**Background**

Switchboard builders and machine makers need a fixed outlet for three-phase plugs on distribution boxes. The product is a straight, flanged industrial panel socket: 32 A, 400 V, three phases, neutral and earth, earth at 6 h, in red. We plan 200,000 a year.

We are a wiring-device maker with a press shop, bar automatics, thermoset and thermoplastic moulding, welding, assembly and electrical test. Regular suppliers cover die castings, rubber, springs, plating, headed parts, extrusions and labels.

**Goals**

- Earth makes at least 4 mm before any other pole and breaks last. Neutral makes before the phases.
- The plug withdraws with 150 N at most, yet a 150 N pull on its cable must not part it.
- The lid opens at least 90° with 5 N or less at its edge, and shuts by itself.
- IP54 shut, IP44 with a plug in.
- Temperature rise at 32 A stays under 50 K.
- Factory cost is €5 or less.

**Constraints**

- Plug to IEC 60309-2: shroud 63.4 mm outside, 55.6 mm inside, 45 mm long, with a 6 × 3 mm key; four 6 mm pins and one 8 mm earth pin, 45 mm long, on a 30.3 mm circle; an 8 mm high lug for the lid to hold.
- Panel: 58 mm round cut-out, four M4 countersunk screws on 56 × 56 mm.
- With the lid shut: 70 mm in front of the panel, 26 mm behind, 80 mm wide, 105 mm high. Mass 260 g at most.
- Copper cores of 2.5 to 10 mm², clamped at 1.1 N m. All clamps are tightened from one side.
- Clearance 5.5 mm and creepage 6.3 mm at least. No finger may reach live metal, front or back.
- Glow wire: 850 °C for parts that hold live metal, 650 °C for the rest.
- The socket is splashed and damp, and its cable gets tugged sideways with 150 N.

**Design reasoning**

Heights run from the panel face, forward positive.

## What the plug and the hole dictate

**1. The barrel stands in front of the panel.** Sinking it behind would save projection, but the 63.4 mm shroud cannot pass a 58 mm cut-out. Only a 57 mm spigot and the terminals go through. The ring gap's floor is at 9 mm, the insert's face at 54.5 mm and the barrel's mouth at 56.5 mm. The gap is 45.5 mm deep below the face, for a 45 mm shroud. The lid's top comes to 63 mm.

**2. The barrel is round and the hinge sits on top.** Sockets in a row have 80 mm each, so nothing hangs on the sides. The flange is 70 mm square and the barrel 69.8 mm across. Each panel screw is 39.6 mm from the axis, which leaves 4.7 mm beside the barrel for its head.

**3. Barrel, flange and insert are one moulding.** A separate insert would be easier to mould, but adds a part and a joint at the bottom of the wet ring gap. The insert is cored from behind: solid, it would be about 97 cm³ before its holes, over 100 g of the 260 g allowed. The material is flame-retardant PA6, because this part surrounds the contacts.

**4. Plastic does the keying.** The keyway sets the clock position. A live hole is 7.0 to 7.2 mm wide behind its lead-in, so the 8 mm earth pin cannot enter it.

## Five contacts that make in order

**5. Turned brass sleeves.** A sleeve rolled from strip uses less metal. But 0.9 mm strip gives an M4 clamp little more than one turn of thread, so it needs a separate terminal and another joint in the current path. A sleeve cut from 10 × 8 mm bar has a 2.75 mm wall there, nearly four turns. At 1.1 N m the screw pushes with about 1.1 / (0.2 × 0.004) = 1,400 N. The price is chips: each live sleeve starts as 37 g of bar.

**6. Steel rings supply the pressure.** Free-cutting brass is a poor spring, so four fingers carry the current and a stainless ring closes them. The live fingers have 16 mm² of brass, and 12 mm² in the ring's groove: 32 / 12 = 2.7 A/mm². I estimate 54 N on a live pin and 80 N on the earth pin, still to be tested. Withdrawal at a friction of 0.45 is then (4 × 54 + 80) × 0.45 = 133 N.

**7. Sequence by depth.** The earth sleeve starts 9.5 mm behind the face, the neutral 14.5 mm and the phases 17 mm. The neutral is the same piece as a phase sleeve, seated 2.5 mm further forward, which saves a part number.

## Six screws, one driver direction

**8. Screws cross the wire bores.** The core enters at the rear on the sleeve's axis, and an M4 screw presses it on the far wall. Earth gets two screws because it is the protective path. A second one on each live pole would add four screws. With the earth block's length it would also put the phases' wire shrouds 25.5 mm behind the panel, only 0.5 mm inside the limit.

**9. All screws point up.** The driver reaches the earth screws through a 6.3 mm gap between the two upper towers. The screws of L1 and N lean 22° outward; upright, their channels would break into the pockets of those towers.

**10. A rear carrier traps the sleeves.** It is glass-filled, flame-retardant PA6. Each sleeve's block drops into its pocket from the front, and the housing's tube then closes over its corners with 0.3 mm of play. Collars 5 mm high stand round the tubes and lengthen the creepage path. The driver slots are 4.5 mm wide, so neither a 6 mm screw head nor a finger passes.

## A lid that shuts gently and holds hard

**11. A sprung hinged lid.** A screw cap seals better but neither shuts itself nor holds the plug's lug. The lid turns on a 4 mm stainless pin, 45.3 mm above the axis and 46 mm in front of the panel, and stops at 110°.

**12. A long, soft spring.** It has 1.2 mm wire, an 8.2 mm coil and 14.25 turns. Its rate is 190,000 × 1.2⁴ / (64 × 8.2 × 14.25) = 53 N mm/rad. Wound 90° with the lid shut it gives 83 N mm; at 200°, fully open, 184 N mm and 1,085 MPa nominal. With seven turns and the same closing torque, the open lid would put 1,700 MPa in the wire. A PA6 bush keeps the coil centred on the pin.

**13. A lip seal.** The spring presses on the mouth's centre with only 83 / 45.3 = 1.8 N. A flat ring needing even 0.1 N/mm over its 205 mm would ask for 20 N. A 0.7 mm TPE lip bent by 0.5 mm should take about 1 N, to be tested. The lid lands on the mouth at the keyway and stands up to 0.4 mm clear toward the hinge, so moulding scatter there does not prop it open.

**14. The hook.** It hangs from the lid's rim, braced by two wings, and falls behind the plug's lug. Four ribs carry the pull from rim to hinge arm. The lid is 30 % glass-filled PA6, at least four times as stiff when damp as unfilled PA6, in which I estimate that a 150 N pull would tilt the hook about 16°. It needs no flame retardant, since the lid holds no live metal.

## Keeping the panel dry and the flange down

**15. Gasket and feet.** Solid feet under the panel screws limit the squeeze of a 2.4 mm EPDM gasket to 1.8 mm, or 25 %. A 150 N tug at the mouth is 150 × 56.5 = 8.5 N m. The upper two screws, 63 mm above the flange's lower edge, hold it with 135 N together. The cable pulls further out: each millimetre beyond the mouth adds 150 / 63 = 2.4 N, so the plug's length must still enter this sum.

## Making 200,000 a year

- Housing: injection moulded, with slides for the barrel's sides and the hinge cheeks; draft 0.5°.
- Lid: injection moulded, with side pins for the hinge bore.
- Carrier: open-and-shut injection mould, so pockets and screw channels all open to the front.
- Lid seal: injection moulded, parted clear of its sealing edge.
- Flange gasket: compression moulded, flat on the back.
- Sleeves: drawn bar, turned, drilled, reamed, tapped and slit; the flats locate them.
- Rings: rolled from strip.
- Terminal screws: cold headed, thread rolled, zinc plated.
- Hinge pin: cold formed from wire, knurled at one end.
- Lid spring: coiled wire. Bush: sawn from extruded tube.
- Bought: three 2.9 × 13 tapping screws. The installer supplies the panel screws.

## Putting it together

1. Snap a ring on each sleeve and start its terminal screws.
2. Drop the sleeves into the carrier from the front.
3. Push the carrier into the housing from behind and drive its three screws.
4. Press the seal into the lid. Put the bush in the spring and hold both, half wound, between the knuckles on a slave pin.
5. Lower the lid between the cheeks; the free leg drops behind a sill, which winds the spring fully.
6. Press the hinge pin in from the left; it pushes the slave pin out.
7. Stretch the gasket over the feet.

## Check against the brief

| Target | Verdict |
|---|---|
| Plug and panel interfaces | Met: at its floor the gap is 64.3 mm outside, 52.6 mm inside and 6.6 mm wide at the key; 57 mm spigot, screws on 56 mm |
| Earth 4 mm ahead, neutral before phases | Met: 5 and 2.5 mm, less 0.3 mm of play |
| Withdrawal 150 N | To be tested; 133 N estimated at high friction |
| Cable pull 150 N | To be tested; weakest point, see below |
| Lid 90°, 5 N, self-shutting | Met: 110°; the spring takes 184 / 86.5 = 2.1 N at the lip. Shutting fully against the seal: to be tested |
| IP54 and IP44 | To be tested |
| Rise under 50 K | To be tested |
| 70 / 26 / 80 / 105 mm | Met: 63 / 23 / 71 / 95 mm |
| 260 g | Not shown: 235 g is stated, under a tenth inside; the parts' volumes and densities have to be summed |
| 2.5 to 10 mm² at 1.1 N m | To be tested; the screw can close the bore fully. Flexible 10 mm² cores can be 5.1 mm thick, so the 4.5 mm bore and 5 mm entry must widen, unless the buyer needs only rigid ones; he still has to be asked |
| Clamps from one side | Met: all six from above, two leaning 22° |
| Clearance 5.5, creepage 6.3 mm | Missed: I estimate just these values, with no margin. Moulding scatter can undercut them and let current cross between poles, so before release the carrier must lengthen the shortest paths until both values, as measured, exceed their limits by more than that scatter. Which paths those are, how far the mouldings scatter and where the carrier has room still have to be worked out; the model doesn't have the longer paths yet |
| Finger safety | Met: 7 mm holes in front, 4.5 mm slots and 5 mm wire holes behind, against a 12 mm test finger |
| Glow wire | To be tested |
| Sideways tug 150 N | To be tested |
| €5 | Not costed; material, machine time and assembly have to be priced before release; served by the shared sleeve, the one-piece housing and headed screws |

Still open, or accepted:

- With 150 N on the hook alone, I estimate that it tilts about 16 / 4 = 4° in the lid's damp, glass-filled PA6. Holding then still takes a little friction at the lug, tan 4° = 0.07, or the pins taking a share; the pull still has to be tested, and if the lug slips, the hook's root must be thickened.
- A pin 0.2 mm undersize roughly halves the contact force. The temperature rise needs a test with such a pin too; if it runs too hot, the rings must be reshaped to lose less force.
- No rubber touches the panel screws; only their cones close the countersinks. Should the IP tests find water there, the screws must get sealing rings.
- The back relies on the enclosure for protection from water.

design.py (build123d, millimetres) builds the pieces and their assembly, and ends with product, the parts list, where each made piece names the folder of its shop programs. Its other words: bodies: what moves as one, the first standing still; joins: how the copies of a body hold; joints: a tree, each at 0 in the pose drawn; holds_by: the pair that keeps a setting, or hand, or load; flexible: thin and springy; stops: copies that meet at the end of a range; springs: their two ends; order: each copy with the way it comes from, and how far; show: about six seconds of the product at work; stands: false if it is held, hung or bolted down; mounted: what a wall, door or bench holds; posed: set so for the photo, and falls to its stop; yearly: how many are made in a year; spec: the ratings, loads, sizes and flows of such a product; tools: tool points with their payload.

FILE: design.py
"""Straight flanged panel socket, IEC 60309-2, 32 A, 400 V, 3P+N+PE, earth at 6 h.

Mouldings and sleeves are drawn with z along the plug's axis, from the flange's back, and y up.
"""
from collections import namedtuple
from math import cos, hypot, radians, sin, tan

from build123d import *


DRAFT, CORE_DRAFT = 0.5, 0.6
SLOPE, CORE_SLOPE = tan(radians(DRAFT)), tan(radians(CORE_DRAFT))
LEAN = 0.1  # the draft of a short wall
POINT = tan(radians(31))  # of a 118 degree drill
WALL, EDGE, PLAY = 2.2, 0.6, 0.3
UP, DOWN = (Align.CENTER, Align.CENTER, Align.MIN), (Align.CENTER, Align.CENTER, Align.MAX)
OUTWARD = (Align.MIN, Align.CENTER)

# Flange, for a 58 panel cut-out and M4 countersunk screws
FLANGE, FLANGE_T, FLANGE_R = 70, 4, 6.5
FIXING, FIXING_D, FIXING_SINK = 56, 5.5, 9.2
SINK_TOP = FLANGE_T + FLANGE / 4 * SLOPE
SCALLOP_R, SCALLOP_TOP_R, SCALLOP_TOP = 6.8, 4.9, 12
SPIGOT_R, SPIGOT_END, HOLLOW_R = 28.5, -4, 30.6
GASKET_R, GASKET_T, GASKET_SEAT, BEAD_R = 33.4, 2.4, 1.8, 0.6
BACK_RIM, FOOT_R, EYE_R, EYE_GRIP = 1, 4.5, 5.6, 0.2  # the gasket's eyes are stretched over a foot under each screw

# Plug face: IEC 60309-2, 32 A, five poles, for a shroud of 63.4 x 55.6 x 45 with a 6 x 3 key
PITCH_R, EARTH_AT, POLE_STEP = 30.3 / 2, 270, 72
MOUTH, BORE_R = 56.5, 32.55
FACE, INSERT_R = 54.5, 25.9
KEYWAY_W, KEYWAY_BOTTOM = 7.4, -38.7
RECESS_D, RECESS_FLOOR = 14, 48.5
NOTCH_R, NOTCH_CIRCLE = 3.6, 27.7
FLOOR, UNDERSIDE = 9, 7  # floor of the ring gap
INSERT_WALL, TUBE_WALL, BULGE_R, RECESS_BOSS_R = 1.9, 1.35, 5.8, 9

# Barrel
SEAM, BARREL_R = 46, 34.9
WAIST, WAIST_R, ROOT_R = 11, 34.3, 33.6
KEY_Y, KEY_R, KEY_BACK_R, KEY_RAMP = -34.6, 6.4, 5.6, 41.5

# Hinge
HINGE_Z, HINGE_Y, KNUCKLE_R = SEAM, 45.3, 5
CHEEK_IN, CHEEK_WEB, CHEEK_OUT, BOSS_R = 12, 14, 16, 4.2
CHEEK_FRONT, CHEEK_FOOT, SILL_TOP = HINGE_Z + KNUCKLE_R, 28, 37.5
CHEEK_LINE = [(FLANGE_T, 34.6), (20, 42.3), (36, 48.3), (CHEEK_FRONT, 50.9)]
GROOVE_ROWS, GROOVE_FOOT = [(FLANGE_T + 1, 32.2, 0.1), (WAIST, 35, 0.8), (40, 34.6, 0.8), (SEAM, 32.6, 0.3)], 30  # z, top, depth
PIN_D, PIN_L, PIN_GRIP = 4, 32.6, 0.08  # in the left cheek the crests of its knurl stand 0.2 over the bore
PIN_NOSE, PIN_PLAY = 1.2, 0.2
PIN_BORES = ((-1, PIN_D), (1, PIN_D - PIN_GRIP))  # of the left and the right cheek
LID_POSE = 59
LID_OPEN, ANVIL_W, ANVIL_L = 110, 13.4, 8  # the open stop
WIRE, COIL_R, COIL_PITCH, TURNS = 1.2, 4.1, 1.25, 14.25  # 80 N mm with the lid shut, 180 N mm at the open stop
FIXED_LEG, LID_LEG, SILL_LEAN, PRELOAD = 10.5, 8.4, 8, 90
BUSH_D, BUSH_L = 6, 19  # keeps the coil on the pin's axis
COIL_TURNS, COIL_OUT = TURNS + (SILL_LEAN + LID_POSE) / 360, COIL_R + WIRE / 2
LEG_ROOF = HINGE_Y + COIL_OUT

# Lid, drawn shut
LID_TOP, LID_R, LID_FLAT_R = 63, 35.5, 34.8
SKIRT_RISE = 0.3  # degrees that the skirt's edge stands off the mouth toward the hinge
LIP_R, LIP_Y, LIP_ANGLE, LIP_T = 25, -16.2, 24, 1.3
ARM_W, ARM_IN, ARM_ROOT = 23.4, 19.6, 32
TAB_W, TAB_BACK, TAB_ROOT, TAB_TOP, TAB_T = 18.5, 49.6, 47.5, 53.8, 1.7
ARM_TOP = [(HINGE_Z, HINGE_Y + KNUCKLE_R), (50.3, 50), (LID_TOP, 34.8)]
ARM_UNDER = [(HINGE_Z, HINGE_Y - KNUCKLE_R), (TAB_BACK, 40.1), (49.8, 38.5), (56.7, 35.4), (57, ARM_ROOT)]
HEEL_W, HEEL_T = 15, 1.8  # the heel backs the tab and meets the open stop
ROOF_W, ROOF_T, ROOF_END = 21.4, 1.6, 45  # over the spring
WEB_T, WEB_PITCH = 1.9, 4.1  # stiffen the arm
RIB_W, RIB_R, RIB_PITCH = 15, 0.45, 1.3
HOOK_W, HOOK_T, HOOK_Y, HOOK_TIP = 4.9, 3.7, -28.7, 44
WING_W, WING_TIP = 14, 50  # brace the hook
LID_T, RIM_R, RIM_END, RIM_LEAD = 2.6, 28.3, 52.5, 0.8  # the rim falls over the insert and centres the shut lid
BEAM_T, BEAM_PITCH = 1.6, 4.8  # four ribs lead the plug's pull from the hook to the arm
CEILING = LID_TOP - LID_T

# Lid seal: a lip of TPE, 40 Shore A, which 1 N lays on the mouth; its root, its tip and the lid's skirt are measured outward from the opening
SEAL_ROOT, SEAL_TIP, SKIRT, SEAL_CORNER = -2.25, 0.75, 1.55, 2.5
SEAL_T, SEAL_DROP, SEAL_BEND, SEAL_LAND, SEAL_GRIP = 0.7, 1.2, 0.5, 0.25, 0.15
SEAL_ROOM, SEAL_SEAT = 58.3, 59.6

# Contacts: the plug's pin, its guide hole and lead-in; the sleeve's ring and screws; the ends of its fingers and of its terminal block
Pole = namedtuple("Pole", "pin guide lead_in ring_t screws tip shoulder end")
LIVE = Pole(6, 7, 9, 0.3, 1, 37.5, SPIGOT_END, -16.5)
EARTH = Pole(8, 9.2, 13, 0.4, 2, 45, SPIGOT_END, -21)
NEUTRAL_LEAD = 2.5  # IEC 60309-2: the same sleeve, seated so that it makes after earth and before the phases
NEUTRAL = LIVE._replace(tip=LIVE.tip + NEUTRAL_LEAD, shoulder=LIVE.shoulder + NEUTRAL_LEAD, end=LIVE.end + NEUTRAL_LEAD)
SCREW_WAYS = (90, 112, 90, 90, 68)  # the screws of PE, L1, L2, L3 and N are all reached from above
BLOCK, BLOCK_SIDE = 10, 1  # drawn bar, 10 x 8 and 10 x 10
BORE_PLAY, BORE_FLOOR, REAM, TUBE_OVER, POCKET_PLAY = 0.07, 3, 0.17, 1.8, 0.8
SLIT_W, SLIT_L, PIN_FUNNEL, FUNNEL = 0.8, 28, 0.55, 0.4
RING_W, RING_SETBACK, RING_SINK, RING_ARC, RING_TAIL = 5, 1, 0.2, 300, 0.5
# The fingers are drawn straight, as machined. Each ring is made 0.6 (earth 0.75) smaller across than its groove and closes their tips
# to 0.6 under the pin; they press on a pin with 54 N (80 N), and on a gauge 0.2 thinner with 27 N (43 N)
RING_PRELOAD = 25  # degrees that a ring is curled further than it sits
WIRE_D, WIRE_L, SCREW_SETBACK, SCREW_STEP = 4.5, 15, 3.5, 6.3  # pillar terminal, IEC 60999-1, 2.5 to 10 mm2
SCREW_D, SCREW_PITCH, SCREW_L, SCREW_TIP = 4, 0.7, 8, 1.2  # the tip is domed to the wire's bore
HEAD_D, HEAD_H, SLOT_W, SLOT_H = 6, 2.2, 1, 1.1
HEAD_SEAT = WIRE_D / 2 + SCREW_L  # with the terminal open
SCREW_IN = 1.6

# Carrier
PLATE_T, PILOT_H, TOWER_WALL, TOWER_END = 2.5, 1.5, 1.6, 2
COLLAR_T, COLLAR_H = 1.2, 5  # lengthen the creepage between the poles
ENTRY_D, SHROUD_D, SHROUD_L = 5, 7, 2.5  # for a core of 10 mm2 and its insulation
HOOD_L, CHANNEL_W, DRIVER_W = 15.5, 6.5, 4.5
POST_AT, POST_CIRCLE, POST_R = (90, 234, 306), 25.1, 3.1
TAPPING_D, TAPPING_L, TAPPING_HEAD, PILOT_D, PILOT_L = 2.9, 13, (5.5, 2.4), 2.3, 11.5
PLATE_BACK = SPIGOT_END - PLATE_T


def polar(radius, angle, z=0):
    """A place on a circle round the plug's axis, with x pointing outward."""
    return Rot(0, 0, angle) * Pos(radius, 0, z)


# PE, L1, L2, L3 and N, clockwise from the bottom, each with x along its terminal screws
POLES = [(pole, Pos(polar(PITCH_R, EARTH_AT - k * POLE_STEP).position) * Rot(0, 0, way)) for k, (pole, way) in enumerate(zip((EARTH, LIVE, LIVE, LIVE, NEUTRAL), SCREW_WAYS))]


def notch_places():
    return PolarLocations(NOTCH_CIRCLE, len(POLES), start_angle=EARTH_AT + POLE_STEP / 2)


def opened(angle):
    """What takes the shut lid to where it is open by angle."""
    return Pos(0, HINGE_Y, HINGE_Z) * Rot(-angle, 0, 0) * Pos(0, -HINGE_Y, -HINGE_Z)


def turned(*corners):
    """A solid of revolution about z from corners (radius, z) or, rounded, (radius, z, fillet)."""
    with BuildPart(mode=Mode.PRIVATE) as solid:
        with BuildSketch(Plane.XZ) as profile:
            Polygon(*(corner[:2] for corner in corners), align=None)
            for *point, radius in (corner for corner in corners if len(corner) == 3):
                fillet(profile.vertices().sort_by_distance(tuple(point))[0], radius)
        revolve()
    return solid.part


def barrel():
    """Widest at the mould's seam, scalloped for the heads of the panel screws, with the keyway's bulge below."""
    with BuildPart() as part:
        add(turned((0, 1), (ROOT_R + 0.8, 1), (ROOT_R + 0.8, FLANGE_T - LEAN), (ROOT_R, FLANGE_T + EDGE, 1), (WAIST_R, WAIST, 40), (BARREL_R - LEAN, SEAM), (BARREL_R, SEAM),
                   (BARREL_R - LEAN, MOUTH, PLAY), (0, MOUTH)))
        with GridLocations(FIXING, FIXING, 2, 2):
            add(turned((0, 0), (SCALLOP_R, 0), (SCALLOP_R, FLANGE_T + 1.5, 6), (SCALLOP_TOP_R, SCALLOP_TOP), (0, SCALLOP_TOP)), mode=Mode.SUBTRACT)
        with Locations(polar(KEY_Y, 90)):
            add(turned((0, UNDERSIDE - PLAY), (PLAY, UNDERSIDE - PLAY), (KEY_BACK_R - 2 * LEAN, UNDERSIDE, 1), (KEY_BACK_R, KEY_RAMP), (KEY_R, SEAM, 8),
                       (KEY_R - LEAN, MOUTH, PLAY), (0, MOUTH)))
    return part.part


def flange():
    # Its face falls to both sides by the draft of the mould's slides
    with BuildPart() as part:
        with BuildSketch(Plane.XY.offset(FLANGE_T + 1)):
            RectangleRounded(FLANGE + LEAN, FLANGE + LEAN, FLANGE_R)
        extrude(amount=-FLANGE_T - 1, taper=DRAFT)
        for side in (-1, 1):
            split(bisect_by=Plane((side * FLANGE / 2, 0, FLANGE_T), z_dir=(-side * SLOPE, 0, -1)))
        fillet(part.edges().filter_by(lambda e: e.bounding_box().min.Z > 1 and e.center().length > FIXING / 2), EDGE)
    return part.part


def cheek():
    """The left hinge cheek: a web with a raised rim and a boss for the pin."""
    with BuildPart() as part:
        with BuildSketch(Plane.ZY.offset(CHEEK_IN - 1)) as outline:
            with BuildLine():
                ThreePointArc(*CHEEK_LINE[1:])
                Polyline(CHEEK_LINE[3], (CHEEK_FRONT, CHEEK_FOOT), (FLANGE_T - 1, CHEEK_FOOT), (FLANGE_T - 1, CHEEK_LINE[0][1]), *CHEEK_LINE[:2])
            make_face()
            fillet(outline.vertices().sort_by(Axis.Y)[-1], KNUCKLE_R)
        extrude(amount=CHEEK_OUT - CHEEK_IN + 1)
        fillet(part.edges().group_by(Axis.X)[0].filter_by(lambda e: e.center().Y > BARREL_R), EDGE)
        with BuildSketch(Plane.ZY.offset(CHEEK_OUT)) as recess:
            with Locations((0, -WALL)):
                add(outline.sketch_local)
            with Locations((HINGE_Z, HINGE_Y)):
                Circle(BOSS_R, mode=Mode.SUBTRACT)
                Rectangle(2 * BOSS_R, KNUCKLE_R, align=(Align.CENTER, Align.MIN), mode=Mode.SUBTRACT)
            with Locations((CHEEK_FRONT, HINGE_Y)):
                Rectangle(2 * WALL, 2 * HINGE_Y, mode=Mode.SUBTRACT)
            fillet(recess.vertices().filter_by(lambda v: v.X > HINGE_Z - KNUCKLE_R and v.Y > BARREL_R and abs(v.Y - HINGE_Y) > LEAN), EDGE)
        extrude(amount=CHEEK_WEB - CHEEK_OUT, mode=Mode.SUBTRACT)
        # The web is thinned at its foot, against sink in the bore
        for z, top, depth in GROOVE_ROWS:
            with BuildSketch(Plane.XY.offset(z)):
                Polygon((-CHEEK_WEB, top), (-CHEEK_WEB, GROOVE_FOOT), (depth - CHEEK_WEB, GROOVE_FOOT), align=None)
        loft(ruled=True, mode=Mode.SUBTRACT)
        split(bisect_by=Plane((-CHEEK_IN, HINGE_Y, 0), z_dir=(-1, -2 * SLOPE, 0)))
    return part.part


def anvil():
    """A wall with two buttresses, topped by the plane of the open lid's heel."""
    heel = opened(LID_OPEN) * Pos(0, LEG_ROOF + ROOF_T + PLAY, TAB_BACK - HEEL_T)
    with BuildPart() as part:
        with BuildSketch(Plane.ZX.offset(CHEEK_FOOT)):
            for setback, width, mode in ((-LEAN, ANVIL_W, Mode.ADD), (WALL, ANVIL_W - 2 * WALL, Mode.SUBTRACT)):
                with Locations((heel.position.Z - setback, 0)):
                    Rectangle(ANVIL_L, width, align=(Align.MAX, Align.CENTER), mode=mode)
        extrude(amount=HINGE_Y - CHEEK_FOOT, taper=CORE_DRAFT)
        split(bisect_by=Plane(heel), keep=Keep.BOTTOM)
    return part.part


def finger_r(pole):
    return (pole.pin + TUBE_OVER) / 2


def pocket_r(pole, z):
    return finger_r(pole) + POCKET_PLAY / 2 + (pole.tip + 2 * PLAY - z) * SLOPE


def tube_r(pole):
    return pocket_r(pole, UNDERSIDE) + TUBE_WALL


def contact_hole(pole):
    """From behind: the sleeve's pocket, the pin's guide, its lead-in and, for a live pole, the recess."""
    mouth, step, entry = pole.shoulder + PLAY, pole.tip + 2 * PLAY, FACE if pole is EARTH else RECESS_FLOOR
    recess = [] if pole is EARTH else [(RECESS_D / 2 - LEAN, entry, EDGE), (RECESS_D / 2, FACE)]
    return turned((0, mouth), (pocket_r(pole, mouth) + PLAY, mouth), (pocket_r(pole, mouth + 1), mouth + 1), (pocket_r(pole, step), step), (pole.guide / 2, step),
                  (pole.guide / 2 + LEAN, entry - (pole.lead_in - pole.guide) * 0.4), (pole.lead_in / 2, entry), *recess, (0, FACE))


def insert_hollow():
    """The room behind the insert's face: five ribbed tubes stand in it, and pockets run on between the recesses."""
    roof = RECESS_FLOOR - WALL
    inner_r, depth = INSERT_R + (FACE - UNDERSIDE) * SLOPE - INSERT_WALL, roof - UNDERSIDE
    taper = depth * CORE_SLOPE
    inset = taper + LEAN / 2
    tubes = [(pole, place, tube_r(pole)) for pole, place in POLES]
    with BuildSketch() as pockets:
        Circle(inner_r - inset)
        with notch_places():
            Circle(BULGE_R + inset, mode=Mode.SUBTRACT)
        for pole, place, radius in tubes:
            with Locations(place):
                Circle(radius + inset if pole is EARTH else RECESS_BOSS_R, mode=Mode.SUBTRACT)
        with Locations(polar(PITCH_R, EARTH_AT)):
            Rectangle(PITCH_R, WALL, align=OUTWARD, mode=Mode.SUBTRACT)
        fillet(pockets.vertices(), 0.5)
    with BuildPart(Plane.XY.offset(UNDERSIDE)) as room:
        Cone(inner_r, inner_r - taper, depth, align=UP)
        with notch_places():
            Cone(BULGE_R, BULGE_R + taper, depth, align=UP, mode=Mode.SUBTRACT)
        for _, place, radius in tubes:
            with Locations(place):
                Cone(radius, radius + taper, depth, align=UP, mode=Mode.SUBTRACT)
        with BuildSketch(Plane.XY.offset(roof)):
            with PolarLocations(PITCH_R, len(POLES), start_angle=EARTH_AT):
                Rectangle(PITCH_R, INSERT_WALL, align=OUTWARD)
        extrude(amount=-depth, taper=CORE_DRAFT, mode=Mode.SUBTRACT)
        for outline in pockets.faces():
            with BuildPart(mode=Mode.PRIVATE) as pocket:
                extrude(outline, FACE - RECESS_FLOOR, dir=(0, 0, 1))
                draft(pocket.faces().filter_by(Axis.Z, reverse=True), Plane.XY, CORE_DRAFT)
            with Locations((0, 0, depth)):
                add(pocket.part)
    return room.part


def sill_back(y):
    """The sill leans as the spring's fixed leg does."""
    return HINGE_Z + (COIL_OUT + (y - HINGE_Y) * sin(radians(SILL_LEAN))) / cos(radians(SILL_LEAN)), y


def make_housing():
    with BuildPart() as housing:
        left = cheek()
        add([barrel(), flange(), left, left.mirror(Plane.YZ)])
        ribs = housing.edges().filter_by_position(Axis.Z, SEAM + 1, CHEEK_FRONT + LEAN).filter_by(lambda e: CHEEK_IN + EDGE < abs(e.center().X) < CHEEK_OUT + LEAN)
        fillet(ribs.filter_by(lambda e: e.bounding_box().max.Y < BARREL_R), EDGE)

        # Between the cheeks: the sill that the spring bears on, and the anvil that stops the lid's heel
        with BuildSketch(Plane.ZY):
            Polygon(sill_back(SILL_TOP), sill_back(CHEEK_FOOT), (CHEEK_FRONT, CHEEK_FOOT), (CHEEK_FRONT, SILL_TOP), align=None)
        extrude(amount=CHEEK_IN + EDGE, both=True)
        add(anvil())
        for side, bore in PIN_BORES:
            with Locations(Plane((side * CHEEK_OUT, HINGE_Y, HINGE_Z), z_dir=(side, 0, 0))):
                CounterSinkHole(bore / 2, PIN_D / 2 + EDGE, CHEEK_OUT, 90)

        # Bore and keyway, and the notched insert that stands in them
        with BuildSketch(Plane.XY.offset(MOUTH)):
            Circle(BORE_R)
            with Locations(polar(KEYWAY_BOTTOM, 90)):
                SlotOverall(2 * KEYWAY_W, KEYWAY_W, align=OUTWARD)
        extrude(amount=FLOOR - MOUTH, taper=DRAFT, mode=Mode.SUBTRACT)
        with BuildSketch(Plane.XY.offset(FLOOR)):
            Circle(INSERT_R + (FACE - FLOOR) * SLOPE)
            with notch_places():
                Circle(NOTCH_R - (FACE - FLOOR) * SLOPE, mode=Mode.SUBTRACT)
        extrude(amount=FACE - FLOOR, taper=DRAFT)

        # Back: gasket seat with four solid feet, spigot for the panel's cut-out, screw posts, coring, and tubes that reach back to the terminals
        with BuildSketch():
            RectangleRounded(FLANGE - 2 * BACK_RIM, FLANGE - 2 * BACK_RIM, FLANGE_R - BACK_RIM)
            with GridLocations(FIXING, FIXING, 2, 2):
                Circle(FOOT_R, mode=Mode.SUBTRACT)
        extrude(amount=GASKET_SEAT, mode=Mode.SUBTRACT)
        Cone(HOLLOW_R, HOLLOW_R - LEAN, UNDERSIDE, align=UP, mode=Mode.SUBTRACT)
        add(turned((SPIGOT_R - WALL, UNDERSIDE), (SPIGOT_R - WALL + LEAN, SPIGOT_END), (SPIGOT_R - LEAN, SPIGOT_END), (SPIGOT_R, UNDERSIDE)))
        with Locations(*(polar(POST_CIRCLE, angle, SPIGOT_END) for angle in POST_AT)):
            Cone(POST_R - LEAN, POST_R, UNDERSIDE - SPIGOT_END, align=UP)
            Cone((PILOT_D + LEAN) / 2, (PILOT_D - LEAN) / 2, PILOT_L, align=UP, mode=Mode.SUBTRACT)
        add(insert_hollow(), mode=Mode.SUBTRACT)
        for pole, place in POLES:
            length = UNDERSIDE - pole.shoulder - PLAY
            with Locations(place * Pos(0, 0, UNDERSIDE)):
                Cone(tube_r(pole) - length * SLOPE, tube_r(pole), length, align=DOWN)

        add([place * contact_hole(pole) for pole, place in POLES], mode=Mode.SUBTRACT)
        with Locations((0, 0, SINK_TOP)), GridLocations(FIXING, FIXING, 2, 2):
            CounterSinkHole(FIXING_D / 2, FIXING_SINK / 2, FLANGE_T + 1, 90)
    return housing.part


def lip_drop(radius):
    return (radius - LID_FLAT_R) * tan(radians(LIP_ANGLE))


def crown(middle, edge, base=0, reach=LIP_R - LIP_Y + 1):
    """All that lies under the lid's top, lowered by middle at the flat and by edge at the lip."""
    return turned((0, base), (reach, base), (reach, LID_TOP - edge - lip_drop(reach)), (LID_FLAT_R, LID_TOP - middle), (0, LID_TOP - middle))


def drafted_slab(outline, width, z, slope):
    """A side outline drawn out to width at height z, and wider by slope toward the front."""
    with BuildPart(mode=Mode.PRIVATE) as slab:
        extrude(Plane.ZY * outline, width, both=True)
        for side in (-1, 1):
            split(bisect_by=Plane((side * width / 2, 0, z), z_dir=(-side, 0, slope)))
    return slab.part


def hinge_arm():
    """Two knuckles with tails for the spring's leg, and the webbed wall that roofs the spring and carries the ribbed thumb tab."""
    tail, roof_top, coil_front = HINGE_Z - LID_LEG - LEAN, LEG_ROOF + ROOF_T, HINGE_Z + COIL_OUT + PLAY
    with BuildSketch() as side:
        Polygon((LID_TOP, ARM_ROOT), *ARM_TOP[::-1], (HINGE_Z, roof_top), (tail, roof_top - LEAN), (tail, HINGE_Y), *ARM_UNDER, align=None)
        with Locations((HINGE_Z, HINGE_Y)):
            Circle(KNUCKLE_R)
    with BuildSketch() as spring_room:
        Polygon((0, 0), (SEAL_ROOM, 0), (SEAL_ROOM, LID_R + PLAY), (TAB_BACK - 0.9, LEG_ROOF), (0, LEG_ROOF), align=None)
    with BuildSketch() as between_tails:
        Rectangle(ROOF_END, TAB_TOP, align=Align.MIN)
    with BuildPart() as arm:
        add(drafted_slab(side.sketch, ARM_W, HINGE_Z, SLOPE) & crown(LEAN, LEAN, reach=2 * LID_R))
        fillet(arm.edges().filter_by(lambda e: abs(e.center().X) > ARM_IN / 2 and e.center().Y > ARM_ROOT + LEAN and e.center().Z > TAB_BACK and e.center().Z + e.center().Y > 96), EDGE)
        with BuildSketch(Plane.ZY):
            Polygon((HINGE_Z, LEG_ROOF - 1), (TAB_BACK, LEG_ROOF - 1), (TAB_BACK, roof_top + LEAN), (HINGE_Z, roof_top), align=None)
        extrude(amount=ROOF_W / 2, both=True)
        add(drafted_slab(spring_room.sketch, ARM_IN, TAB_BACK, -SLOPE), mode=Mode.SUBTRACT)
        add(drafted_slab(between_tails.sketch, HEEL_W, ROOF_END, -SLOPE), mode=Mode.SUBTRACT)
        with Locations(*(Plane((side * ARM_W / 2, HINGE_Y, HINGE_Z), z_dir=(side, 0, 0)) for side in (-1, 1))):
            add(turned((0, -ARM_W / 2), ((PIN_D + PIN_PLAY) / 2, -ARM_W / 2), ((PIN_D + PIN_PLAY) / 2, -PLAY), ((PIN_D + PIN_PLAY) / 2 + 2 * PLAY, PLAY), (0, PLAY)), mode=Mode.SUBTRACT)
        with BuildSketch(mode=Mode.PRIVATE) as web:
            Polygon((coil_front, TAB_ROOT), (coil_front, ARM_UNDER[2][1] + PLAY), *ARM_UNDER[3:], (SEAL_SEAT, ARM_ROOT), (SEAL_SEAT, LID_R + PLAY), align=None)
        with GridLocations(WEB_PITCH, 0, 4, 1):
            add(drafted_slab(web.sketch, WEB_T, TAB_BACK, SLOPE))
        with BuildPart() as tab:
            with Locations((0, TAB_TOP, TAB_BACK)):
                Box(TAB_W, TAB_TOP - TAB_ROOT - 1, TAB_T, align=(Align.CENTER, Align.MAX, Align.MIN))
            fillet(tab.edges().group_by(Axis.Z)[-1].sort_by(Axis.Y)[1:], EDGE)
        with Locations((0, TAB_TOP, TAB_BACK)):
            Box(HEEL_W, TAB_TOP - roof_top + PLAY, HEEL_T, align=(Align.CENTER, Align.MAX, Align.MAX))
        with Locations((0, TAB_TOP - EDGE - 0.5 - RIB_PITCH, TAB_BACK + TAB_T)), GridLocations(0, RIB_PITCH, 1, 3):
            add(Rot(0, 90, 0) * turned((0, -RIB_W / 2), (RIB_R, -RIB_W / 2, PLAY), (RIB_R, RIB_W / 2, PLAY), (0, RIB_W / 2)))
    return arm.part


def opening(grow, z):
    """The barrel's opening with its keyway, larger all round by grow."""
    with BuildSketch(mode=Mode.PRIVATE) as outline:
        Circle(BORE_R + grow)
        with Locations(polar(KEYWAY_BOTTOM - grow, 90)):
            SlotOverall(BORE_R, KEYWAY_W + 2 * grow, align=OUTWARD)
        fillet(outline.vertices().filter_by(lambda v: v.Y < -1).group_by(Axis.Y)[-1], SEAL_CORNER - grow)
    return Pos(0, 0, z) * outline.sketch


def hook():
    """It falls behind the plug's lug."""
    with BuildPart(mode=Mode.PRIVATE) as part:
        with BuildSketch(Plane.XY.offset(CEILING)):
            with Locations((0, HOOK_Y)):
                RectangleRounded(HOOK_W, HOOK_T, EDGE)
        extrude(amount=HOOK_TIP - CEILING, taper=CORE_DRAFT)
    return part.part


def make_lid():
    with BuildPart() as lid:
        # Flat top, which slopes off into the lifting lip
        with BuildSketch(Plane.XY.offset(MOUTH)):
            Circle(LID_R)
            with Locations((0, LIP_Y)):
                Circle(LIP_R)
        extrude(amount=LID_TOP)
        add(crown(0, 0), mode=Mode.INTERSECT)
        add(crown(WALL, LIP_T), mode=Mode.SUBTRACT)
        fillet(lid.faces().filter_by(GeomType.CONE).sort_by(Axis.Z)[-1].outer_wire().edges().filter_by(lambda e: (e @ 0.5).Z < LID_TOP - LEAN), 0.5)

        # Skirt, with a cap over the keyway that lands on the barrel's mouth
        add(turned((0, MOUTH), (LID_R - 0.4, MOUTH), (LID_R - LEAN / 2, LID_TOP - 1.5), (0, LID_TOP - 1.5)))
        add(Pos(0, KEY_Y) * turned((0, MOUTH), (KEY_R, MOUTH), (KEY_R + LEAN, LID_TOP), (0, LID_TOP)) & crown(1, 1))
        split(bisect_by=Plane(Pos(0, KEY_Y - KEY_R, MOUTH) * Rot(SKIRT_RISE, 0, 0)))
        add(hinge_arm())

        # Room for the seal's lip, and the groove that grips its root
        extrude(opening(SKIRT, MOUTH), SEAL_ROOM - MOUTH, mode=Mode.SUBTRACT)
        extrude(opening(SEAL_ROOT - SEAL_GRIP, SEAL_ROOM), SEAL_SEAT - SEAL_ROOM, mode=Mode.SUBTRACT)

        # Rim, which runs down into the hook's wings, and the ribs inside it
        rim_in = INSERT_R + PLAY
        with BuildSketch(Plane.XZ, mode=Mode.PRIVATE) as wings:
            Polygon((-WING_W / 2, RIM_END), (-HOOK_W / 2 + EDGE, WING_TIP), (HOOK_W / 2 - EDGE, WING_TIP), (WING_W / 2, RIM_END), align=None)
        add(turned((0, RIM_END), (RIM_R - LEAN, RIM_END), (RIM_R, SEAL_SEAT), (0, SEAL_SEAT)))
        add(extrude(wings.sketch, LID_R, mode=Mode.PRIVATE) & turned((0, WING_TIP), (RIM_R - 2 * LEAN, WING_TIP), (RIM_R - LEAN, RIM_END), (0, RIM_END)))
        with BuildPart(mode=Mode.SUBTRACT):
            add(turned((0, WING_TIP), (rim_in + RIM_LEAD + LEAN, WING_TIP), (rim_in + RIM_LEAD, RIM_END), (rim_in, FACE - RIM_LEAD), (rim_in - LEAN, CEILING), (0, CEILING)))
            with BuildSketch(Plane.XY.offset(CEILING)):
                with GridLocations(BEAM_PITCH, 0, 4, 1):
                    Rectangle(BEAM_T, 2 * RIM_R)
            extrude(amount=FACE + PLAY - CEILING, taper=CORE_DRAFT, mode=Mode.SUBTRACT)
        add(hook())
    return lid.part


def make_lid_seal():
    tip = MOUTH - SEAL_BEND
    with BuildPart() as seal:
        loft([opening(SEAL_TIP, tip), opening(SEAL_TIP, tip + SEAL_T - LEAN), opening(SEAL_ROOT, tip + SEAL_DROP + SEAL_T), opening(SEAL_ROOT, SEAL_SEAT)], ruled=True)
        loft([opening(SEAL_TIP - SEAL_LAND, tip), opening(SEAL_ROOT, tip + SEAL_DROP)], ruled=True, mode=Mode.SUBTRACT)
        Cylinder(RIM_R - SEAL_GRIP, LID_TOP, align=UP, mode=Mode.SUBTRACT)
        add(hook(), mode=Mode.SUBTRACT)
    return seal.part


def make_flange_gasket():
    """A bead round the panel's cut-out, and an eye round each of its screw holes."""
    with BuildPart() as gasket:
        with BuildSketch():
            Circle(GASKET_R)
            with PolarLocations(GASKET_R, 4, start_angle=45):
                Rectangle(EYE_R, EYE_R)
            with GridLocations(FIXING, FIXING, 2, 2):
                Circle(EYE_R)
                Circle(FOOT_R - EYE_GRIP, mode=Mode.SUBTRACT)
            Circle(HOLLOW_R, mode=Mode.SUBTRACT)
        extrude(amount=GASKET_T)
        fillet(gasket.edges().group_by(Axis.Z)[0], BEAD_R)
    return gasket.part


def make_hinge_pin():
    with BuildPart() as pin:
        Cylinder(PIN_D / 2, PIN_L)
        chamfer(pin.edges().sort_by(Axis.Z)[0], PLAY)
        chamfer(pin.edges().sort_by(Axis.Z)[-1], EDGE, PIN_NOSE, reference=pin.faces().sort_by(Axis.Z)[-1])
    return pin.part


def make_spring_bush():
    with BuildPart() as bush:
        Cylinder(BUSH_D / 2, BUSH_L)
        Hole((PIN_D + PIN_PLAY) / 2)
    return bush.part


def make_lid_spring():
    with BuildPart() as spring:
        with BuildLine() as path:
            coil = Helix(COIL_PITCH, COIL_PITCH * COIL_TURNS, COIL_R)
            leg = Line((COIL_R, -FIXED_LEG), coil @ 0)
            Line(coil @ 1, coil @ 1 + Vector(0, LID_LEG).rotate(Axis.Z, 360 * COIL_TURNS))
        with BuildSketch(Plane(leg @ 0, z_dir=leg % 0)):
            Circle(WIRE / 2)
        sweep(path=path.wire(), is_frenet=True)
    return spring.part


def block_w(pole):
    return pole.pin + 2 * BLOCK_SIDE


def screw_heights(pole):
    return [pole.end + SCREW_SETBACK + k * SCREW_STEP for k in range(pole.screws)]


def groove_r(pole):
    return finger_r(pole) - RING_SINK


def sleeve(pole):
    """A pillar terminal in the bar's own section, and a tube slit into four fingers, with a groove for their ring."""
    outer_r, bore_r, wire_r = finger_r(pole), (pole.pin + BORE_PLAY) / 2, WIRE_D / 2
    drill_r, groove = bore_r - REAM / 2, pole.tip - RING_SETBACK
    with BuildPart() as part:
        with Locations((0, 0, pole.shoulder)):
            Box(BLOCK, block_w(pole), pole.shoulder - pole.end, align=DOWN)
        add(turned((0, pole.shoulder), (outer_r, pole.shoulder), (outer_r, groove - RING_W - PLAY), (groove_r(pole), groove - RING_W - PLAY), (groove_r(pole), groove),
                   (outer_r, groove), (outer_r, pole.tip), (0, pole.tip)))
        add(turned((0, BORE_FLOOR - drill_r * POINT), (drill_r, BORE_FLOOR), (drill_r, BORE_FLOOR + 1), (bore_r, BORE_FLOOR + 1), (bore_r, pole.tip - PIN_FUNNEL),
                   (bore_r + PIN_FUNNEL, pole.tip), (0, pole.tip)), mode=Mode.SUBTRACT)
        with Locations((0, 0, pole.tip)), PolarLocations(0, 2, angular_range=180):
            Box(BLOCK, SLIT_W, SLIT_L, align=DOWN, mode=Mode.SUBTRACT)
        with Locations((0, 0, pole.end)):
            add(turned((0, 0), (wire_r + FUNNEL, 0), (wire_r, FUNNEL), (wire_r, WIRE_L), (0, WIRE_L + wire_r * POINT)), mode=Mode.SUBTRACT)
        with Locations(*(Plane.YZ * Pos(0, z) for z in screw_heights(pole))):
            Cylinder(SCREW_D / 2, BLOCK, align=UP, mode=Mode.SUBTRACT)
    return part.part


def make_live_sleeve():
    return sleeve(LIVE)


def make_earth_sleeve():
    return sleeve(EARTH)


def spring_ring(pole):
    with BuildPart() as ring:
        with BuildSketch(Plane.XZ):
            with Locations((groove_r(pole), 0)):
                Rectangle(pole.ring_t, RING_W, align=Align.MIN)
        revolve(revolution_arc=RING_ARC)
        for end in ring.faces().sort_by(SortBy.AREA)[:2]:
            extrude(end, RING_TAIL)
    return ring.part


def make_live_ring():
    return spring_ring(LIVE)


def make_earth_ring():
    return spring_ring(EARTH)


def make_terminal_screw():
    with BuildPart() as screw:
        Cylinder(HEAD_D / 2, HEAD_H, align=UP)
        fillet(screw.edges().sort_by(Axis.Z)[-1], EDGE)
        with BuildSketch(Plane.XZ):
            with BuildLine():
                tip = TangentArc((0, -SCREW_L), (SCREW_D / 2, SCREW_TIP - SCREW_L), tangent=(1, 0))
                Polyline(tip @ 1, (SCREW_D / 2, 0), (0, 0), tip @ 0)
            make_face()
        revolve()
        with Locations((0, 0, HEAD_H)):
            Box(HEAD_D, SLOT_W, SLOT_H, align=DOWN, mode=Mode.SUBTRACT)
    return screw.part


def trough(pole, start, end, width, corner, floor, top):
    """It runs along a terminal's screws, widens toward the front, and is bevelled round the hindmost screw."""
    with BuildPart(mode=Mode.PRIVATE) as part:
        with BuildSketch(Plane.XY.offset(floor)):
            with Locations((start, 0)):
                RectangleRounded(end - start, width, corner, align=OUTWARD)
        extrude(amount=top - floor, taper=-DRAFT)
        for side in (-1, 1):
            split(bisect_by=Plane((0, 0, screw_heights(pole)[0]), z_dir=(0, side, 1)).offset(-width / 2))
    return part.part


def terminal_room(pole):
    """Open to the front: the pocket that keys a sleeve's block, the channel for its screws, and a slot that passes the driver but no head."""
    top = SPIGOT_END + COLLAR_H
    with BuildPart(mode=Mode.PRIVATE) as room:
        with BuildSketch(Plane.XY.offset(pole.end)):
            RectangleRounded(BLOCK + PLAY, block_w(pole) + PLAY, 2 * LEAN)
        extrude(amount=top - pole.end, taper=-DRAFT)
        add(trough(pole, 0, HEAD_SEAT + HEAD_H + PLAY, CHANNEL_W, EDGE, pole.end, top))
        add(trough(pole, 1, HOOD_L, DRIVER_W, 2 * LEAN, screw_heights(pole)[0] - DRIVER_W / 2, top))
    return room.part


def make_carrier():
    """A disc with a pilot and five collars in front, and behind it five towers, each with a shut hood over its screws and a funnel for the wire."""
    with BuildPart() as carrier:
        for pole, place in POLES:
            with BuildSketch(Plane.XY.offset(PLATE_BACK)):
                with Locations(place):
                    RectangleRounded(BLOCK + PLAY + 2 * TOWER_WALL, block_w(pole) + PLAY + 2 * TOWER_WALL, TOWER_WALL)
            extrude(amount=pole.end - TOWER_END - PLATE_BACK, taper=DRAFT)
            add(place * trough(pole, 0, HOOD_L - LEAN, CHANNEL_W + 2 * TOWER_WALL, EDGE, pole.end - TOWER_END, PLATE_BACK))
        rear = EARTH.end - TOWER_END
        add(turned((0, rear), (SPIGOT_R - (PLATE_BACK - rear) * SLOPE, rear), (SPIGOT_R, PLATE_BACK), (0, PLATE_BACK)), mode=Mode.INTERSECT)
        with Locations((0, 0, PLATE_BACK)):
            Cylinder(SPIGOT_R, PLATE_T, align=UP)
        pilot_r = SPIGOT_R - WALL - LEAN / 2
        with BuildPart():
            add(turned((pilot_r - TOWER_WALL, SPIGOT_END), (pilot_r, SPIGOT_END), (pilot_r, SPIGOT_END + PILOT_H - PLAY), (pilot_r - PLAY, SPIGOT_END + PILOT_H), (pilot_r - TOWER_WALL, SPIGOT_END + PILOT_H)))
            with Locations(*(polar(POST_CIRCLE, angle, SPIGOT_END) for angle in POST_AT)):
                Box(2 * POST_R, 2 * POST_R + 1, PILOT_H, align=UP, mode=Mode.SUBTRACT)
        for pole, place in POLES:
            collar_r, collar_top = hypot(BLOCK, block_w(pole)) / 2 + EDGE, SPIGOT_END + COLLAR_H
            back = pole.end - TOWER_END - (0 if pole is EARTH else SHROUD_L)
            with Locations(place):
                add(turned((collar_r - LEAN, SPIGOT_END), (collar_r + COLLAR_T, SPIGOT_END), (collar_r + COLLAR_T - LEAN, collar_top), (collar_r, collar_top)))
                add(turned((0, back), (SHROUD_D / 2 + COLLAR_T, back), (SHROUD_D / 2 + COLLAR_T + LEAN, pole.end), (0, pole.end)))
                add(turned((0, back), (SHROUD_D / 2 + LEAN, back), (SHROUD_D / 2, pole.end - TOWER_END + PLAY), (ENTRY_D / 2, pole.end - 0.8), (ENTRY_D / 2, pole.end), (0, pole.end)), mode=Mode.SUBTRACT)
                add(terminal_room(pole), mode=Mode.SUBTRACT)
        with Locations(*(polar(POST_CIRCLE, angle, SPIGOT_END) for angle in POST_AT)):
            Hole(TAPPING_D / 2 + PLAY, PLATE_T)
    return carrier.part


def make_carrier_screw():
    (head_d, head_h), radius = TAPPING_HEAD, TAPPING_D / 2
    return turned((0, -TAPPING_L), (PLAY, -TAPPING_L), (radius, PILOT_D - TAPPING_L), (radius, 0), (head_d / 2, 0), (head_d / 2, head_h, 1), (0, head_h))


SOCKET = Location((0, 0, KEY_R - KEY_Y), (90, 0, 0))
HINGE = SOCKET * Pos(0, HINGE_Y, HINGE_Z)
LID = SOCKET * opened(LID_POSE)
SPRING = HINGE * Plane.ZY.location * Rot(0, 0, -SILL_LEAN) * Pos(0, 0, -COIL_PITCH * COIL_TURNS / 2)
TERMINALS = [SOCKET * place * Pos(HEAD_SEAT - SCREW_IN, 0, z) * Rot(0, 90, 0) for pole, place in POLES for z in screw_heights(pole)]
RING_SEATS = [SOCKET * place * Pos(0, 0, pole.tip - RING_SETBACK - RING_W - PLAY / 2) * Rot(0, 0, (360 - RING_ARC) / 2) for pole, place in POLES]

if __name__ == "__main__":
    live_sleeve, live_ring, terminal_screw, carrier_screw = make_live_sleeve(), make_live_ring(), make_terminal_screw(), make_carrier_screw()
    assembly = Compound(children=[
        SOCKET * make_housing(),  # Housing-1
        LID * make_lid(),  # Lid-1
        LID * make_lid_seal(),  # Lid seal-1
        HINGE * Rot(0, 90, 0) * make_hinge_pin(),  # Hinge pin-1
        SPRING * make_lid_spring(),  # Lid spring-1
        HINGE * Rot(0, 90, 0) * make_spring_bush(),  # Spring bush-1
        SOCKET * POLES[0][1] * make_earth_sleeve(),  # Earth sleeve-1
        *[SOCKET * place * Pos(0, 0, pole.tip - LIVE.tip) * live_sleeve for pole, place in POLES[1:]],  # Live sleeve
        RING_SEATS[0] * make_earth_ring(),  # Earth ring-1
        *[place * live_ring for place in RING_SEATS[1:]],  # Live ring
        *[place * terminal_screw for place in TERMINALS],  # Terminal screw
        SOCKET * make_carrier(),  # Carrier-1
        *[SOCKET * polar(POST_CIRCLE, angle, PLATE_BACK) * Rot(180, 0, 0) * carrier_screw for angle in POST_AT],  # Carrier screw
        SOCKET * Pos(0, 0, GASKET_SEAT - GASKET_T) * make_flange_gasket(),  # Flange gasket-1
    ])


def at(place, *point):
    return list((place * Pos(*point)).position)


def copies(name, count):
    return [f"{name}-{n + 1}" for n in range(count)]


def tapped(pole):
    return [{"male": False, "d": SCREW_D, "pitch": SCREW_PITCH, "from": [BLOCK / 2, 0, z], "to": [1, 0, z]} for z in screw_heights(pole)]


RED = "#b8121f plastic"
SLEEVES = ["Earth sleeve-1", *copies("Live sleeve", 4)]
RINGS = ["Earth ring-1", *copies("Live ring", 4)]
SCREWS = copies("Terminal screw", len(TERMINALS))
CLAMPS = [f"terminal {name}" for name in ("PE a", "PE b", "L1", "L2", "L3", "N")]
CLAMP_TRAVEL = (SCREW_IN + PLAY / 2 - WIRE_D, SCREW_IN + PLAY)  # in to the empty bore's far wall, and out to the end of its hood
LUG_H = 8  # of the plug, IEC 60309-2
BEHIND, IN_FRONT = [0, 1, 0], [0, -1, 0]
SCREWS_OF = [SCREWS[:EARTH.screws], *([screw] for screw in SCREWS[EARTH.screws:])]

product = {
    "name": "Flanged panel socket, 32 A, 400 V, 3P+N+PE",
    "yearly": 200000,
    "pieces": {
        "Housing": {"folder": "housing", "material": "PA6 V0", "finish": RED},
        "Lid": {"folder": "lid", "material": "PA6-GF30", "finish": RED},
        "Lid seal": {"folder": "lid_seal", "material": "TPE", "finish": "black rubber"},
        "Hinge pin": {"folder": "hinge_pin", "material": "stainless steel 304", "finish": "stainless steel"},
        "Lid spring": {"folder": "lid_spring", "material": "stainless spring steel 301", "finish": "stainless steel"},
        "Spring bush": {"folder": "spring_bush", "material": "PA6", "finish": "black plastic"},
        "Earth sleeve": {"folder": "earth_sleeve", "material": "brass C360", "finish": "brass", "threads": tapped(EARTH)},
        "Live sleeve": {"folder": "live_sleeve", "material": "brass C360", "finish": "brass", "threads": tapped(LIVE)},
        "Earth ring": {"folder": "earth_ring", "material": "stainless spring steel 301", "finish": "stainless steel", "flexible": True},
        "Live ring": {"folder": "live_ring", "material": "stainless spring steel 301", "finish": "stainless steel", "flexible": True},
        "Terminal screw": {"folder": "terminal_screw", "material": "cold-heading steel C10C", "finish": "zinc steel",
                           "threads": [{"male": True, "d": SCREW_D, "pitch": SCREW_PITCH, "from": [0, 0, -SCREW_PITCH], "to": [0, 0, SCREW_TIP - SCREW_L]}]},
        "Carrier": {"folder": "carrier", "material": "PA6-GF30 V0", "finish": "black plastic"},
        "Carrier screw": {"bought": f"TAPPING {TAPPING_D}x{TAPPING_L}"},
        "Flange gasket": {"folder": "flange_gasket", "material": "rubber EPDM", "finish": "black rubber"},
    },
    "bodies": {"socket": ["Housing-1"], "lid": ["Lid-1", "Lid seal-1"], **{name: [screw] for name, screw in zip(CLAMPS, SCREWS)}},
    "joins": [["Hinge pin-1", "Housing-1", "press"],
              ["Lid seal-1", "Lid-1", "press"],
              ["Flange gasket-1", "Housing-1", "press"],  # its eyes are stretched on, and the panel clamps it
              *[[ring, contact, "snap"] for ring, contact in zip(RINGS, SLEEVES)]],
    "joints": [{"name": "lid", "type": "hinge", "on": "socket", "moves": "lid", "at": list(HINGE.position), "axis": [-1, 0, 0], "range": [-LID_POSE, LID_OPEN - LID_POSE],
                "holds_by": "hand", "posed": True},  # let go, it springs shut
               *[{"name": name, "type": "screw", "on": "socket", "moves": name, "at": list(place.position), "axis": list(place.z_axis.direction),
                  "pitch": SCREW_PITCH, "range": [round(360 * travel / SCREW_PITCH) for travel in CLAMP_TRAVEL]} for name, place in zip(CLAMPS, TERMINALS)]],
    "stops": [{"joint": "lid", "at": angle - LID_POSE, "between": ["Lid-1", "Housing-1"]} for angle in (0, LID_OPEN)],
    "springs": [{"copy": "Lid spring-1", "from": ["socket", at(SPRING, COIL_R, -FIXED_LEG, 0)],
                 "to": ["lid", at(SPRING * Rot(0, 0, 360 * COIL_TURNS), COIL_R, LID_LEG, COIL_PITCH * COIL_TURNS)]}],
    "order": [
        {"put": ["Housing-1"]},
        {"group": "contacts", "steps": [
            {"put": ["Carrier-1"]},
            *[step for (_, place), contact, ring, screws in zip(POLES, SLEEVES, RINGS, SCREWS_OF) for step in (
                {"group": contact.lower(), "steps": [{"put": [contact]}, {"put": [ring], "from": IN_FRONT, "travel": 10},
                                                     {"put": screws, "from": list((SOCKET * place).x_axis.direction), "travel": 15}]},
                {"put": ["@" + contact.lower()], "from": IN_FRONT, "travel": 30})]]},
        {"put": ["@contacts"], "from": BEHIND, "travel": 55},
        {"put": copies("Carrier screw", 3), "from": BEHIND, "travel": 30},
        {"group": "lid", "steps": [
            {"put": ["Lid-1"]},
            {"put": ["Lid seal-1"], "from": list(-LID.z_axis.direction), "travel": 25},
            {"group": "spring", "steps": [{"put": ["Lid spring-1"]}, {"put": ["Spring bush-1"], "from": [1, 0, 0], "travel": 25}]},
            {"put": ["@spring"], "from": list(-LID.z_axis.direction), "travel": 25}]},  # half wound, on a slave pin that the hinge pin pushes out
        {"put": ["@lid"], "from": [0, 0, 1], "travel": 50},  # the spring's free leg drops behind the sill, which winds it
        {"put": ["Hinge pin-1"], "from": [-1, 0, 0], "travel": 35},
        {"put": ["Flange gasket-1"], "from": BEHIND, "travel": 30},
    ],
    "show": [{"move": {"lid": -LID_POSE, **dict.fromkeys(CLAMPS, 2 * 360)}, "seconds": 1.2}, {"move": dict.fromkeys(CLAMPS, -2 * 360), "seconds": 1.2},
             {"move": {"lid": LID_OPEN - LID_POSE}, "seconds": 2}, {"move": {"lid": -LID_POSE}, "seconds": 1}, {"move": {"lid": 0}, "seconds": 1.5}],
    "stands": False,
    "mounted": ["Housing-1"],
    "spec": {"mates": [["Housing-1", "CEE 32 5 socket"], ["Housing-1", f"holes {FIXING}"]],
             "volts": 400, "amps": 32, "hz": 50, "watts_lost": 2,
             "ka": 10,  # conditional, behind a 32 A fuse
             "ip": 54,  # on its panel with the lid shut, and IP44 with a plug in
             "grams": 235,
             "swap": {"pull": [0, -1, 0], "grip": "Housing-1", "live": False, "tools": True},  # the installer's four panel screws free it
             # The plug's lug pulls at the hook with the lid about 85 degrees open
             "loads": [{"on": "Lid-1", "newtons": 150, "way": list(-LID.y_axis.direction), "at": at(LID, 0, HOOK_Y, HOOK_TIP + LUG_H / 2)},
                       {"on": "Carrier-1", "newtons": 150, "way": BEHIND},  # the plug, pushed home
                       {"on": "Housing-1", "newtons": 150, "way": [0, 0, -1], "at": at(SOCKET, 0, -BORE_R, MOUTH)},  # a tug on its cable
                       {"joint": "terminal L1", "newton_metres": 1.1}]},
}
